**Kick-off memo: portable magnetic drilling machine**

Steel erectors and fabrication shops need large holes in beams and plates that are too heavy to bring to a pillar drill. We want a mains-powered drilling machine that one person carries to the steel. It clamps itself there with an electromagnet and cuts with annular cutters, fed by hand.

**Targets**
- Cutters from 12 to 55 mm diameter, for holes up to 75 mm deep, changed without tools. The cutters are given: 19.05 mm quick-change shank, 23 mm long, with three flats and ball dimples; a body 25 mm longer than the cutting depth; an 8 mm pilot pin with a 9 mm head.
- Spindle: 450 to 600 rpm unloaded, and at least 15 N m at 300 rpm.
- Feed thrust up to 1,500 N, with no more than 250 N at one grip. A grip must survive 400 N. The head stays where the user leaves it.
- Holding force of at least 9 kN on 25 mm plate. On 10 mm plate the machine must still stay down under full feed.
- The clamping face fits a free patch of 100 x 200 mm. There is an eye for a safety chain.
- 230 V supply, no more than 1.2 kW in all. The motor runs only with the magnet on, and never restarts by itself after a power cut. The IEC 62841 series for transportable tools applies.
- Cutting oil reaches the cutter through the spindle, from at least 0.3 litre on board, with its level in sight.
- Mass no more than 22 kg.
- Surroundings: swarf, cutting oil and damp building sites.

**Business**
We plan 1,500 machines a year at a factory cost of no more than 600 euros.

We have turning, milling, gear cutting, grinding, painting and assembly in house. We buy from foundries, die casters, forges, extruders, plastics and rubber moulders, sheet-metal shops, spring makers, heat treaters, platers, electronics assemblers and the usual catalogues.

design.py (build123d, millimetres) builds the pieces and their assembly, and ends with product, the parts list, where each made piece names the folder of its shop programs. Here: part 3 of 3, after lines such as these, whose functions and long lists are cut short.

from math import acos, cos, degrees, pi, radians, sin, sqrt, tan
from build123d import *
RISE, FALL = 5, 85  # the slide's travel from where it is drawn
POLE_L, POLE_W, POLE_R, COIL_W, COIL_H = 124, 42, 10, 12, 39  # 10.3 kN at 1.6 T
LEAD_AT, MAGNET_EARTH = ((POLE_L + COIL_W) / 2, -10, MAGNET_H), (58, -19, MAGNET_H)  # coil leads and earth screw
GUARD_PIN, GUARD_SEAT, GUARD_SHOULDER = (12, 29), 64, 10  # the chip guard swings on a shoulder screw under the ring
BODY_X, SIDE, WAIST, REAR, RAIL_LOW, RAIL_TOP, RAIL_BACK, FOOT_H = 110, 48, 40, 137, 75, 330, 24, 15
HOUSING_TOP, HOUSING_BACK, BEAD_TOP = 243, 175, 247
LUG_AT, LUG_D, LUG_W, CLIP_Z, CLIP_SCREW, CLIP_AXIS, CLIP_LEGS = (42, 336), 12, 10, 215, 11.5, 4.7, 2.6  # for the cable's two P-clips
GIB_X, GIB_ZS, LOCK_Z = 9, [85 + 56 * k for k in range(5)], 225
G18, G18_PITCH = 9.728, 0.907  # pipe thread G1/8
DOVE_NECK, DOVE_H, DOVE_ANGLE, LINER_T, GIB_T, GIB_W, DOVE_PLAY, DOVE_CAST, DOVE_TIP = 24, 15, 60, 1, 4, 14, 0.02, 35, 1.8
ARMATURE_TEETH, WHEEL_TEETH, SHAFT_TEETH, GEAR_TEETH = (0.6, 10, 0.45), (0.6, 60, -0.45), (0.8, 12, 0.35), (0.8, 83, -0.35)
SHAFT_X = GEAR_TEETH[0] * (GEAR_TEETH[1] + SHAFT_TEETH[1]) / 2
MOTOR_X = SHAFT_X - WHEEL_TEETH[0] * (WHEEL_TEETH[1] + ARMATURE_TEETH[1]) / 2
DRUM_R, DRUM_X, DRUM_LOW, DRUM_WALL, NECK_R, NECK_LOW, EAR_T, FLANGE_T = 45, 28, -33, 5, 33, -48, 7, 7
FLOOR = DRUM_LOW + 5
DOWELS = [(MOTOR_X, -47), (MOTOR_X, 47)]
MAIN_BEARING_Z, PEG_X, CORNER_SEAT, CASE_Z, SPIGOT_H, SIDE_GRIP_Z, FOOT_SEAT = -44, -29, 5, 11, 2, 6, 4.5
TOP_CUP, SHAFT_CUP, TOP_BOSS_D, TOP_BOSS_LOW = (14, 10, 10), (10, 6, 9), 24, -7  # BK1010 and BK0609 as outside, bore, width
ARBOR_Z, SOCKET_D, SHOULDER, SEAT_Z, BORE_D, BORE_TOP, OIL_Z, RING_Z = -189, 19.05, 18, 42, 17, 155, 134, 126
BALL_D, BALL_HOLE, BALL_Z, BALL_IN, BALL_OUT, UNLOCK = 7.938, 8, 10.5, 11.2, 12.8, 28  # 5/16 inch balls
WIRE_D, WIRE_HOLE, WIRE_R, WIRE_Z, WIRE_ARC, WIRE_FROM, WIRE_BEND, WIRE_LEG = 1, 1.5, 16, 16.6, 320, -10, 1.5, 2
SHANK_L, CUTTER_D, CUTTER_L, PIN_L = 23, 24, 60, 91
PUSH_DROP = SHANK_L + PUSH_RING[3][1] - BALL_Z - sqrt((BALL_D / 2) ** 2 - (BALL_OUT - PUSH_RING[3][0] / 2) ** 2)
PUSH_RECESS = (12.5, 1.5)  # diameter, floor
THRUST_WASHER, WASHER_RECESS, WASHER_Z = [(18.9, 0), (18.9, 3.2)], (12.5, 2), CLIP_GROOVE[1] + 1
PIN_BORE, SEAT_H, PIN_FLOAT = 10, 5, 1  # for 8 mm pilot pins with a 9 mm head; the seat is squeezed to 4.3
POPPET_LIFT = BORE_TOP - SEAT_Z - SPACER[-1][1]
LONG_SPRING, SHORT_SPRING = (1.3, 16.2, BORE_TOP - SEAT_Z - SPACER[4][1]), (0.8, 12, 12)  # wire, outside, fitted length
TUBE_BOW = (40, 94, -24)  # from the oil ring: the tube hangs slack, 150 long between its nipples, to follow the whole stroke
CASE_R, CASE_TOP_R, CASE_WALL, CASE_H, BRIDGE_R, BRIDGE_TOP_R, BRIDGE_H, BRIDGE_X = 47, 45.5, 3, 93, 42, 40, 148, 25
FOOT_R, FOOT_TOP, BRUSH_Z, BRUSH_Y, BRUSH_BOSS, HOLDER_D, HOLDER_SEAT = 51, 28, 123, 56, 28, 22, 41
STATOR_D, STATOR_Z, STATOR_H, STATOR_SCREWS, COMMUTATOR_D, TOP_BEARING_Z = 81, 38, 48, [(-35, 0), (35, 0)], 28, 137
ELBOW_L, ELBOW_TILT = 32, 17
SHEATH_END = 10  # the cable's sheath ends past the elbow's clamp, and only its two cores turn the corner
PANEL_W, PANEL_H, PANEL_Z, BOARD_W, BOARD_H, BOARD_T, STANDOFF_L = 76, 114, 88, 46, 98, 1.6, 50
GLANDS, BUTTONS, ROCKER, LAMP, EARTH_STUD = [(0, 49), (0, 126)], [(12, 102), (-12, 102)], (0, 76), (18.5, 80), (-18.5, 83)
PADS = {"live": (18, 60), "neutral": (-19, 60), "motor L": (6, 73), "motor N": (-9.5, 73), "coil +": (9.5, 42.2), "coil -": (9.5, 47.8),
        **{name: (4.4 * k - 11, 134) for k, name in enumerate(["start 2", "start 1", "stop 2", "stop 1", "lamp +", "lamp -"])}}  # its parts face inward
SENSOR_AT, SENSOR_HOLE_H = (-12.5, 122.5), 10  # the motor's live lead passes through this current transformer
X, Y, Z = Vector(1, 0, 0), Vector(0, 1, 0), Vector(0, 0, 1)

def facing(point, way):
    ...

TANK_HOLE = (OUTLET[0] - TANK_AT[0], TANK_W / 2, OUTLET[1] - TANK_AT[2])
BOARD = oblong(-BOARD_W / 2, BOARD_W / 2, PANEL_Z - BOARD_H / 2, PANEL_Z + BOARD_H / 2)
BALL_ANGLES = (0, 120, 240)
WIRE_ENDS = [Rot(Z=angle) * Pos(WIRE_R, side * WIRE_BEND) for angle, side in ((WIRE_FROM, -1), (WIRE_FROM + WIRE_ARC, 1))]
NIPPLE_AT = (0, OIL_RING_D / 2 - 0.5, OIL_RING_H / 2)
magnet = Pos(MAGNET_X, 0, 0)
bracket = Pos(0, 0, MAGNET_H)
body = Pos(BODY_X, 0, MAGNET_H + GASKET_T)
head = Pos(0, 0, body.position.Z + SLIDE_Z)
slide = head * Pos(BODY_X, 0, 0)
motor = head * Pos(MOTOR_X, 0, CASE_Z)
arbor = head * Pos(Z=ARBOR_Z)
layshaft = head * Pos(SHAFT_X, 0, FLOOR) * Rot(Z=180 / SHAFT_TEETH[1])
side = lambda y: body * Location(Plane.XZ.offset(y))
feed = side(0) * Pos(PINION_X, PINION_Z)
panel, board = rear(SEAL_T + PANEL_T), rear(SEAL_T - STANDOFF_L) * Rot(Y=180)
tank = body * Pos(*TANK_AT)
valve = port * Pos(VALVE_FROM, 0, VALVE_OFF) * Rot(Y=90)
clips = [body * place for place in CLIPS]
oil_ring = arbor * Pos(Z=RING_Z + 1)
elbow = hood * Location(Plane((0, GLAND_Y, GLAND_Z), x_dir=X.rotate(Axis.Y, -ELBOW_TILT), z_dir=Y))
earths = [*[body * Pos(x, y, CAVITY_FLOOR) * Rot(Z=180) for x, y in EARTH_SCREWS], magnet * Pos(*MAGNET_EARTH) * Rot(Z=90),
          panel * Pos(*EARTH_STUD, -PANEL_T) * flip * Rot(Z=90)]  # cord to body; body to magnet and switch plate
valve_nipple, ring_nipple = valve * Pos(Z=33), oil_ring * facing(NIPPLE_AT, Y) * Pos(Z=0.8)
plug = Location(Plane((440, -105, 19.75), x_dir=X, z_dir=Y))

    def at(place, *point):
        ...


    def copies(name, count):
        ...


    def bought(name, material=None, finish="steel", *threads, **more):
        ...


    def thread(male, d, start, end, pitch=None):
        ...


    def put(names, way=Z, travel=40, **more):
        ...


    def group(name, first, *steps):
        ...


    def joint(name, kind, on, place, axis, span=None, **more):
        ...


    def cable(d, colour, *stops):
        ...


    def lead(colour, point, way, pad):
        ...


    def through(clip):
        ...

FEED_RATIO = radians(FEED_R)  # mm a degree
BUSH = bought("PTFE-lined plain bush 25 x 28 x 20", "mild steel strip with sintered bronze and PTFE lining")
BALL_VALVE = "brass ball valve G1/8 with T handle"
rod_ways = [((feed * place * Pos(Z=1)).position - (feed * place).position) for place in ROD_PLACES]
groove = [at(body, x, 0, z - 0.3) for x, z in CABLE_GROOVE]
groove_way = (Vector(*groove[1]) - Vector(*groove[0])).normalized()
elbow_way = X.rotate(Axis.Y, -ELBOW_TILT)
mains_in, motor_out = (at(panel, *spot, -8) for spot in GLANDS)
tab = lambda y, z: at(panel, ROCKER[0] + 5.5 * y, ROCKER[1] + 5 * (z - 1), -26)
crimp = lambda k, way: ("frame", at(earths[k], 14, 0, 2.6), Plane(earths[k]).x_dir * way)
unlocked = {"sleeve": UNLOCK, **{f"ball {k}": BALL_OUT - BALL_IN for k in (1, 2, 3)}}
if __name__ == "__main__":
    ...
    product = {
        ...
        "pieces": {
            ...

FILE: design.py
            "Valve handle": bought(BALL_VALVE, "aluminium", "red"),
            "Valve nipple": bought("hose barb fitting G1/8, hose 4 mm, straight, brass", "brass", "brass", thread(True, G18, 0, -7, G18_PITCH)),
            "Ring nipple": bought("hose barb fitting M5, hose 4 mm, straight, brass", "brass", "brass", thread(True, 5, 0, -4.5)),
            "Oil seal": bought("rotary shaft seal 38 x 48 x 4, nbr", "rubber NBR", "black rubber"),
            "Guide bearing": bought("sealed drawn cup needle bearing HK4016-2RS, 40 x 47 x 16, greased", "bearing steel 100Cr6", grams=37),
            "Needle bearing": bought("closed needle bearing BK0609, 6 x 10 x 9", "bearing steel 100Cr6"),
            "Spindle bearing": bought("closed needle bearing BK1010, 10 x 14 x 10", "bearing steel 100Cr6"),
            "Hub bush": BUSH, "End bush": BUSH,
            "Bearing circlip": bought("bore circlip DIN 472 47 x 1.75, groove 49.5 x 1.85", "spring steel"),
            "Bore circlip": bought("bore circlip with inverted lugs JV 19 x 1, groove 20 x 1.1", "spring steel"),
            "Gear circlip": bought("shaft circlip DIN 471 25 x 1.2, groove 23.9 x 1.3", "spring steel"),
            "Sleeve circlip": bought("shaft circlip DIN 471 28 x 1.5, groove 26.6 x 1.6", "spring steel"),
            "Gear key": bought("parallel key 6 x 6 x 20", "steel C45"),
            "Wheel key": bought("parallel key 2 x 2 x 8", "steel C45"),
            "Ring peg": bought("spring pin 4 x 16", "spring steel"),
            "Pinion washer": bought("washer 30 x 8.4 x 3", "steel", "zinc steel"),
            "Chain eye": bought("eye bolt DIN580 M8, 140 kg", "steel", "zinc steel", thread(True, 8, 0, -13)),
            "Gib screw": bought("dog-point set screw ISO 4028 M6 x 20", "steel", "blackened steel", thread(True, 6, 4, 20)),

            "Lock screw": bought("knurled thumb screw M6 x 20, low, dog point", "stainless steel 303", "stainless steel", thread(True, 6, 4, 20)),
            "Annular cutter": bought("annular cutter 24, to 35 deep, HSS, 19.05 quick-change shank", "high-speed steel, hardened and ground"),
            "Pilot pin": bought("pilot pin 8 x 91", "hardened tool steel"),
            **{name: bought(size) for name, size in {
                "Bracket screw": "ISO4762 M8x25", "Foot screw": "ISO4762 M8x30", "Rear foot screw": "ISO4762 M8x20", "Plate screw": "ISO7045 M4x8",
                "Cover screw": "ISO10642 M3x10", "Panel screw": "ISO7045 M4x10", "Standoff screw": "ISO7045 M3x8", "Earth screw": "ISO4762 M4x8",
                "Earth stud": "STUD M4x8", "Earth nut": "ISO4032 M4", "Seal washer": "NYLON M3",
                "Gib nut": "ISO4035 M6", "Stop screw": "ISO4762 M5x16", "Pinion screw": "ISO7380 M8x20", "Rack screw": "ISO4762 M5x12",
                "Gear box screw": "ISO4762 M5x25", "Flange screw": "ISO4762 M5x12", "Case screw": "TAPPING 4.8x25", "Stator screw": "TAPPING 4.8x60",
                "Head screw": "TAPPING 3.9x13", "Lid screw": "TAPPING 2.9x9.5", "Dowel": "ISO2338 5x14", "Slide dowel": "ISO2338 5x14",
                "Lock ball": f"BALL {BALL_D}", "Clip screw": "ISO7045 M4x10", "Clip washer": "ISO7089 M4",
            }.items()},
            "Main bearing outer": bought("BEARING 6005", grams=55), "Main bearing inner": bought("BEARING 6005", grams=25),  # sealed, like the others
            "Bearing outer": bought("BEARING 608", grams=8), "Bearing inner": bought("BEARING 608", grams=4),
        },
        "bodies": {
            "frame": [],
            "feed": ["Pinion shaft-1", "End collar-1", "Pinion washer-1", "Pinion screw-1", *copies("Feed rod", 3), *copies("Grip", 3)],
            "head": [*[f"{name}-1" for name in (
                "Slide", "Rack", "Gear box", "Main bearing outer", "Bearing circlip", "Needle bearing", "Spindle bearing", "Motor flange", "Motor case", "Fan case",
                "Motor stator", "Head cover", "Lid", "Lid screw", "Cord protector", "Protector nut", "Wave washer", "Oil ring", "Nipple washer", "Ring nipple",
                "Ring peg")],
                *[copy for name in ("Dowel", "Slide dowel", "Stator screw", "Brush holder", "Carbon brush", "Brush cap", "Oil seal") for copy in copies(name, 2)],
                *[copy for name in ("Gear box screw", "Flange screw", "Case screw", "Head screw") for copy in copies(name, 4)],
                *copies("Rack screw", 3), *copies("Bearing outer", 3)],
            "motor": ["Motor armature-1", "Bearing inner-2", "Bearing inner-3"],
            "layshaft": ["Gear shaft-1", "Wheel key-1", "First wheel-1", "Bearing inner-1"],
            "spindle": [*[f"{name}-1" for name in (
                "Arbor", "Main bearing inner", "Spindle gear", "Gear key", "Gear circlip", "Ring washer", "Long spring", "Valve seat", "Thrust washer",
                "Bore circlip", "Short spring", "Sleeve spring", "Sleeve circlip")]],
            **{f"ball {k}": [f"Lock ball-{k}"] for k in (1, 2, 3)}, "cutter": ["Annular cutter-1"],
            "sleeve": ["Sleeve-1"], "push": ["Push ring-1"], "pilot": ["Pilot pin-1"], "poppet": ["Pilot spacer-1"], "lock": ["Lock screw-1"],
            "guard": ["Chip guard-1"], "valve": ["Valve handle-1"], "rocker": ["Magnet rocker-1"], "start": ["Motor button-1"], "stop": ["Stop button-1"],
        },
        # The guard's screw has a dry locking patch, since liquid threadlocker can crack polycarbonate. Feed rods, and other
        # machine screws without a lock washer or lock nut, are set with threadlocker, the oil valve and its elbow with thread sealant;
        # gears and slide run in grease. The upper motor bearing is 0.01 tight when cold; as the nylon warms it floats on its wave washer
        "joins": [
            ["Magnet coil-1", "Magnet-1", "glue"], ["Magnet switch-1", "Switch plate-1", "snap"],
            *[[f"{clip} circlip-1", seat, "snap"] for clip, seat in (("Bearing", "Gear box-1"), ("Bore", "Arbor-1"), ("Gear", "Arbor-1"), ("Sleeve", "Arbor-1"))],
            *[[f"Grip-{k}", f"Feed rod-{k}", "overmould"] for k in (1, 2, 3)],
            *[[a, b, "press"] for a, b in [
                ("Guide bearing-1", "Bracket-1"), ("Hub bush-1", "Body-1"), ("End bush-1", "Body-1"), ("Tank cap-1", "Tank-1"),
                ("Outlet plug-1", "Tank-1"), ("Outlet plug-1", "Body-1"), ("Main bearing outer-1", "Gear box-1"), ("Main bearing inner-1", "Arbor-1"),
                ("Bearing outer-1", "Gear box-1"), ("Bearing outer-2", "Motor flange-1"), ("Bearing outer-3", "Motor case-1"),
                ("Bearing inner-1", "Gear shaft-1"), ("Bearing inner-2", "Motor armature-1"), ("Bearing inner-3", "Motor armature-1"),
                ("First wheel-1", "Gear shaft-1"), ("Needle bearing-1", "Motor flange-1"), ("Dowel-1", "Gear box-1"), ("Dowel-2", "Gear box-1"),
                ("Ring peg-1", "Gear box-1"), ("Oil seal-1", "Oil ring-1"), ("Oil seal-2", "Oil ring-1"), ("Brush holder-1", "Motor case-1"),
                ("Brush holder-2", "Motor case-1"), ("Earth stud-1", "Switch plate-1"), ("Slide dowel-1", "Gear box-1"), ("Slide dowel-2", "Gear box-1"),
                ("Spindle bearing-1", "Motor flange-1")]],
        ],
        "joints": [
            joint("feed", "hinge", "frame", feed, -Y, [-RISE / FEED_RATIO, FALL / FEED_RATIO], holds_by=["Slide plate-2", "Slide-1"]),
            joint("head", "slide", "frame", slide * Pos(DOVE_H / 2, 0, 0), -Z, [-RISE, FALL], holds_by=["Slide plate-2", "Slide-1"]),
            joint("motor", "hinge", "head", motor, -Z),
            joint("layshaft", "hinge", "head", layshaft, -Z),
            joint("spindle", "hinge", "head", head * Pos(Z=MAIN_BEARING_Z), -Z),
            joint("sleeve", "hinge", "spindle", arbor * Pos(Z=BALL_Z), -Z, [0, UNLOCK + 3]),
            *[joint(f"ball {k}", "slide", "spindle", arbor * Rot(Z=angle) * Pos(BALL_IN, 0, BALL_Z), X.rotate(Axis.Z, angle), [0, BALL_OUT - BALL_IN],
                    after={"sleeve": UNLOCK}) for k, angle in enumerate(BALL_ANGLES, 1)],
            joint("cutter", "slide", "spindle", arbor, -Z, [0, SHANK_L + 2], comes_out=True, holds_by=["Lock ball-1", "Annular cutter-1"], after=unlocked),
            joint("push", "slide", "spindle", arbor, -Z, [0, PUSH_DROP], after=unlocked),
            joint("pilot", "slide", "cutter", arbor, Z, [0, PIN_FLOAT + POPPET_LIFT], holds_by="load"),
            joint("poppet", "slide", "spindle", arbor, Z, [0, POPPET_LIFT]),
            joint("lock", "screw", "frame", side(SIDE) * Pos(GIB_X, LOCK_Z), Y, [-15 * 360, 90], pitch=1, comes_out=True),
            joint("valve", "hinge", "frame", valve * Pos(Z=12.5), -Z, [0, 90]),
            joint("guard", "hinge", "frame", bracket * Pos(*GUARD_PIN, GUARD_SEAT), -Z, [0, 122]),
            joint("rocker", "hinge", "frame", panel * Pos(*ROCKER, 1.1), -Y, [0, 16]),
            *[joint(name, "slide", "frame", panel * Pos(*spot), -X, [0, 2.5]) for name, spot in zip(("start", "stop"), BUTTONS)],
        ],
        "stops": [{"joint": "head", "at": -RISE, "between": ["Rack-1", "Rack stop-1"]}, {"joint": "head", "at": FALL, "between": ["Rack-1", "Body-1"]},
                  {"joint": "lock", "at": 90, "between": ["Lock screw-1", "Gib-1"]}, {"joint": "pilot", "at": 0, "between": ["Pilot pin-1", "Annular cutter-1"]},
                  {"joint": "sleeve", "at": 0, "between": ["Sleeve-1", "Lock ball-1"]}, {"joint": "push", "at": PUSH_DROP, "between": ["Push ring-1", "Lock ball-1"]},
                  {"joint": "poppet", "at": 0, "between": ["Pilot spacer-1", "Valve seat-1"]},
                  {"joint": "poppet", "at": POPPET_LIFT, "between": ["Pilot spacer-1", "Arbor-1"]}],
        "followers": [{"joint": "poppet", "between": ["Pilot spacer-1", "Pilot pin-1"], "toward": -1},
                      {"joint": "push", "between": ["Push ring-1", "Annular cutter-1"], "toward": 1}],
        "couples": [
            {"follows": "head", "drive": "feed", "ratio": FEED_RATIO, "between": ["Rack-1", "Pinion shaft-1"]},
            {"follows": "layshaft", "drive": "motor", "ratio": -ARMATURE_TEETH[1] / WHEEL_TEETH[1], "between": ["First wheel-1", "Motor armature-1"]},
            {"follows": "spindle", "drive": "layshaft", "ratio": -SHAFT_TEETH[1] / GEAR_TEETH[1], "between": ["Spindle gear-1", "Gear shaft-1"]},
        ],
        "springs": [
            {"copy": "Long spring-1", "from": ["poppet", at(arbor, 0, 0, BORE_TOP - LONG_SPRING[2])], "to": ["spindle", at(arbor, 0, 0, BORE_TOP)]},
            {"copy": "Short spring-1", "from": ["push", at(arbor, 0, 0, SHANK_L + PUSH_RECESS[1])], "to": ["spindle", at(arbor, 0, 0, WASHER_Z + WASHER_RECESS[1])]},
            {"copy": "Sleeve spring-1", "from": ["sleeve", at(arbor * WIRE_ENDS[1], 0, 0, WIRE_Z - WIRE_BEND - WIRE_LEG)],
             "to": ["spindle", at(arbor * WIRE_ENDS[0], 0, 0, WIRE_Z + WIRE_BEND + WIRE_LEG)]},
        ],
        "cables": [
            cable(8, "#55585c rubber", ("frame", at(plug, 0, 0, 62), Y), ("frame", [400, 0, 40], Vector(-1, 0, 0.8)),
                  ("frame", [339, 0, 90], Vector(-1, 0, 0.65)), ("frame", at(panel, *GLANDS[0], 25), -X), ("frame", mains_in, -X)),  # mains cord
            cable(7, "#55585c rubber", ("head", at(elbow, SHEATH_END, 0, ELBOW_L), elbow_way),
                  ("head", at(elbow, 83, 0, ELBOW_L), elbow_way), ("frame", [146, 16, 440], Vector(0.1, -0.35, -1)), *through(clips[0]),
                  ("frame", at(Pos(*groove[0]), 22, 0, 2), X - Z / 3), ("frame", at(Pos(*groove[0]), 50, 0, -8.5), groove_way),
                  ("frame", at(Pos(*groove[1]), -17.5, 0, 3), groove_way),
                  ("frame", at(body, HOUSING_BACK + CLIP_AXIS, 0, 265), -Z), *through(clips[1]), ("frame", at(panel, GLANDS[1][0], GLANDS[1][1] + 8, 45), -X - Z),
                  ("frame", at(panel, *GLANDS[1], 25), -X), ("frame", motor_out, -X)),  # motor cable
            cable(6, "clear", ("frame", at(valve_nipple, 0, 0, 6), -X), ("frame", at(valve_nipple, 0, 0, 19), -X), ("head", at(oil_ring, *TUBE_BOW), -X),
                  ("head", at(ring_nipple, 0, 0, 19), -Y), ("head", at(ring_nipple, 0, 0, 6), -Y)),  # oil tube
            *[cable(2.2, colour, ("frame", mains_in, -X), ("frame", tab(y, -1), X)) for colour, y in (("brown plastic", 1), ("blue plastic", -1))],
            cable(2.2, "green plastic", ("frame", mains_in, -X), crimp(0, -1)),  # earth
            cable(2.2, "green plastic", crimp(1, 1), ("frame", at(body, 45, 8, 25), -Y), ("frame", at(earths[2], 17, 0, 14), -Z), ("frame", at(earths[2], 14, 0, 2.6), -Z)),
            cable(2.2, "green plastic", crimp(1, 1), ("frame", at(body, 60, 10, 25), X), ("frame", at(body, 115, -16, 30), X + Z), crimp(3, -1)),
            lead("brown", tab(1, 1), -X, "live"), lead("blue", tab(-1, 1), -X, "neutral"),
            cable(1.8, "brown plastic", ("frame", motor_out, -X), ("frame", at(board, SENSOR_AT[0], BOARD[2][1] + 1.5, 0), -X),
                  ("frame", at(board, *SENSOR_AT, BOARD_T + SENSOR_HOLE_H), -Z), ("frame", at(board, 0, 95, 22), -Z), ("frame", at(board, *PADS["motor L"], BOARD_T), X)),
            lead("blue", motor_out, -X, "motor N"),
            *[lead(colour, at(magnet, LEAD_AT[0], LEAD_AT[1] + y, COIL_H), Z, pad) for colour, y, pad in (("red", 1.5, "coil +"), ("black", -1.5, "coil -"))],
            *[lead("white", at(panel, y + dy, z, -33), -X, f"{name} {k}") for name, (y, z), contact in zip(("start", "stop"), BUTTONS, (4, -4))
              for k, dy in ((1, 0), (2, contact))],
            *[lead(colour, at(panel, LAMP[0] + dy, LAMP[1], -14), -X, pad) for colour, dy, pad in (("red", -2, "lamp +"), ("black", 2, "lamp -"))],
            *[cable(2, colour, ("head", at(elbow, SHEATH_END, way, ELBOW_L), -elbow_way), ("head", at(elbow, 0, way, ELBOW_L - SHEATH_END), -Y),
                    ("head", at(elbow, 0, way, -8), -Y), ("head", at(motor, 0, 2 * way, BRIDGE_H + 8), way * X),
                    ("head", at(motor, 30 * way, 10 * way, BRIDGE_H - 10), -Z), ("head", at(motor, 20 * way, 20 * way, STATOR_Z + STATOR_H + 13), -Z))
              for colour, way in (("brown plastic", 1), ("blue plastic", -1))],  # cable to field coils
            *[cable(2, "black plastic", ("head", at(motor, 0, 27 * way, STATOR_Z + STATOR_H + 13), Z), ("head", at(motor, 0, 27 * way, BRUSH_Z - 9), Z))
              for way in (1, -1)],  # field coils to brushes
        ],
        "order": [
            {"put": ["Magnet-1"]}, put("Magnet coil", -Z), put("Chain eye", X, 15), put("Base gasket"),
            *[put(f"Earth {name}-3") for name in ("washer", "terminal", "screw")],
            group("stand", "Body", put("Hub bush", -Y), put("End bush", Y),
                  group("valve", "Valve elbow", put("Oil valve, Valve handle", -X), put("Valve washer", -X), put("Valve nipple", -X)), put("@valve", Y)),
            put("@stand"), *[put(names, path=[[0, 0, 32], [-40, 0, 0]]) for names in ("Spring washer-4, Spring washer-5", copies("Foot screw", 2))],
            *[put(name, path=[[0, 0, 55], [80, 0, 0]]) for name in ("Spring washer-6", "Rear foot screw")],
            *[put(copies(f"Earth {name}", 2), path=[[0, 0, 50], [0, -20, 0], [110, 0, 0]]) for name in ("washer", "terminal", "screw")],
            put("Side plate", -Y), put(copies("Plate screw", 4), -Y),
            group("panel", "Switch plate", put("Earth stud", X), *[put(name, -X) for name in ("Earth washer-4", "Earth terminal-4", "Earth nut")],
                  put(copies("Cable gland", 2), X), put(copies("Gland nut", 2), -X), put("Magnet switch, Magnet rocker", X),
                  *[put(f"{name} switch, {name} button", X) for name in ("Motor", "Stop")], put(copies("Switch nut", 2), -X), put("Lamp", X), put("Lamp nut", -X),
                  put(copies("Standoff", 4), -X), put(copies("Seal washer", 4), X), put(copies("Standoff screw", 8)[::2], X),
                  put("Control board", -X), put(copies("Standoff screw", 8)[1::2], -X)),
            put("Panel gasket", X, 50), put(copies("Panel spacer", 4), X, 50), put("@panel", X, 100), put(copies("Panel screw", 4), X, 50),
            put("Mains plug"),
            group("tank", "Tank", put("Outlet plug", Y), put("Tank cap")), put("@tank", -Y, 70), put("Tank cover", -Y), put(copies("Cover screw", 3), -Y),
            group("bracket", "Bracket", put("Guide bearing"), put("Chip guard", -Z), put("Guard washer", -Z, 140), put("Guard screw", -Z, 140)),
            put("@bracket", -X, 50), put(copies("Spring washer", 3), Z, 70),
            put(copies("Bracket screw", 3), Z, 70),  # tightened last, once the arbor has centred the bracket

            put("Slide plate-1", path=[[0, -15, 0], [-30, 0, 0]]), put("Gib", path=[[0, 15, 0], [-30, 0, 0]]), put("Slide plate-2", path=[[0, 15, 0], [-30, 0, 0]]),
            group("arbor", "Arbor", put("Long spring", -Z, 160), *[put(name, -Z, 80) for name in (
                "Pilot spacer", "Valve seat", "Thrust washer", "Bore circlip", "Short spring", "Push ring")],
                group("cutter", "Annular cutter", put("Pilot pin", Z, 95)), put("@cutter", -Z, 30),  # a shank holds the push ring up until the sleeve is on
                *[put(f"Lock ball-{k + 1}", X.rotate(Axis.Z, angle), 15) for k, angle in enumerate(BALL_ANGLES)],
                put("Sleeve spring", -Z, 95), put("Sleeve", -Z, 95), put("Sleeve circlip", -Z, 95), put("Ring washer", Z, 60),
                group("oil", "Oil ring", put("Oil seal-1", -Z), put("Oil seal-2"), put("Nipple washer", Y), put("Ring nipple", Y)), put("@oil", Z, 60)),
            group("gears", "Gear shaft", put("Wheel key", X.rotate(Axis.Z, 180 / SHAFT_TEETH[1])), put("First wheel"),
                  put("Bearing outer-1, Bearing inner-1", -Z), put("Spindle gear", -X)),
            group("rotor", "Motor armature", put("Bearing outer-3, Bearing inner-3")),
            group("flange", "Motor flange", put("Needle bearing", -Z), put("Spindle bearing", -Z), put("Bearing outer-2, Bearing inner-2"),
                  put("@rotor")),  # a sleeve backs the inner ring as the armature is pressed in
            group("motor", "Motor case", put("Motor stator", -Z, 110), put(copies("Stator screw", 2), -Z, 110), put("Fan case", -Z),
                  put("Wave washer", -Z, 150), put("@flange", -Z, 150), put(copies("Case screw", 4), -Z),
                  *[put(f"{name}-{k}", way, 50) for k, way in ((1, -Y), (2, Y)) for name in ("Brush holder", "Carbon brush", "Brush cap")],
                  put("Head cover", Z, 80), put(copies("Head screw", 4)), put("Cord protector", Y), put("Protector nut", -Y, 25), put("Lid"), put("Lid screw", X)),
            group("slide", "Slide", put("Rack", X), put(copies("Rack screw", 3), -X)),
            group("head", "Gear box", put("Main bearing outer, Main bearing inner", -Z), put("Bearing circlip", -Z), put("Ring peg", -Z),
                  put(copies("Dowel", 2)), put("@arbor", -Z, 50), put("Gear key", path=[[4, 0, 0], [0, 0, 45]]),
                  put("@gears", Z, 50),  # held in mesh by a fixture; the box is warmed to 80 C, so that the bearing drops into its seat
                  put("Gear circlip"), put("@motor"), put(copies("Flange screw", 4)),
                  put(copies("Slide dowel", 2), X), put("@slide", X), put(copies("Gear box screw", 4), X)),
            put("@head", Z, 380), put(copies("Gib screw", 5), -Y), put(copies("Gib nut", 5), -Y), put("Lock screw", -Y),
            put("Rack stop"), put(copies("Stop screw", 2)),
            *[put(f"{name}-{k}", way) for k, way in ((1, Y), (2, X)) for name in ("Cable clip", "Clip washer", "Clip screw")],
            put("Pinion shaft", -Y, 110), put("End collar", Y), put("Pinion washer", Y), put("Pinion screw", Y),
            *[step for k, way in enumerate(rod_ways, 1) for step in (
                {"group": f"handle {k}", "steps": [{"put": [f"Feed rod-{k}"]}, put(f"Grip-{k}", way, 60)]}, put(f"@handle {k}", way, 20))],
            # the grips come moulded onto their rods
        ],
        # Gear shaft and spindle each run in both castings, so their seats are held to the dowel holes of the joint
        "tolerances": {name: {"datums": [[MOTOR_X + 10, DOWELS[1][1], 0], *[[x, y, dowel_z] for x, y in DOWELS]],
                              "features": [{"at": spot, "size": "H7", "position": 0.02}
                                           for spot in ([SHAFT_X, 0, shaft_z], [0, 0, spindle_z], *[[x, y, dowel_z] for x, y in DOWELS])]}
                       for name, shaft_z, spindle_z, dowel_z in (("Motor flange", SHAFT_CUP[2] / 2, TOP_BOSS_LOW / 2, FLANGE_T / 2),
                                                                 ("Gear box", FLOOR - 3.5, MAIN_BEARING_Z + 6, -EAR_T / 2))},
        "stands": False, "mounted": ["Magnet-1"],  # it stands free up to 13 degrees, and clamps itself to the work when the magnet is on
        "digs": ["Annular cutter-1", "Pilot pin-1"],
        "show": [
            {"move": {"rocker": 16}, "seconds": 0.3}, {"light": True, "seconds": 0.2}, {"move": {"start": 2.5}, "seconds": 0.2},
            {"move": {"start": 0, "motor": 14940, "feed": 220}, "seconds": 1.3, "steady": True},
            {"move": {"motor": 44820, "feed": 430, "pilot": 35.7}, "seconds": 2.2, "steady": True},
            {"move": {"motor": 59760, "feed": 220, "pilot": 0}, "seconds": 1, "steady": True}, {"move": {"motor": 74700, "feed": 0}, "seconds": 1, "steady": True},
        ],
        "spec": {"volts": 230, "watts": 1000, "grams": 17500,
                 "work": [{"drive": "feed", "by": "arm", "out": "head", "travel": RISE + FALL, "newtons": 1500}],
                 "flows": [{"of": "oil", "bar": 0.006, "bore": 2, "in": at(tank * facing(TANK_HOLE, Y), 0, 0, 1), "out": at(valve, 0, 0, 29),
                            "open": {"valve": 0}, "shut": {"valve": 90}},
                           {"of": "oil", "bar": 0.006, "bore": 0.7, "in": at(oil_ring * facing(NIPPLE_AT, Y), 0, 0, -9), "out": at(arbor, 5, 0, -12),
                            "open": {"pilot": 20, "poppet": 20 - PIN_FLOAT}, "shut": {"pilot": 0, "poppet": 0}}],
                 "loads": [{"joint": "spindle", "newton_metres": 18}, {"joint": "feed", "newtons": 400},
                           {"on": "Annular cutter-1", "newtons": 1500, "way": [0, 0, 1]}]},
    }
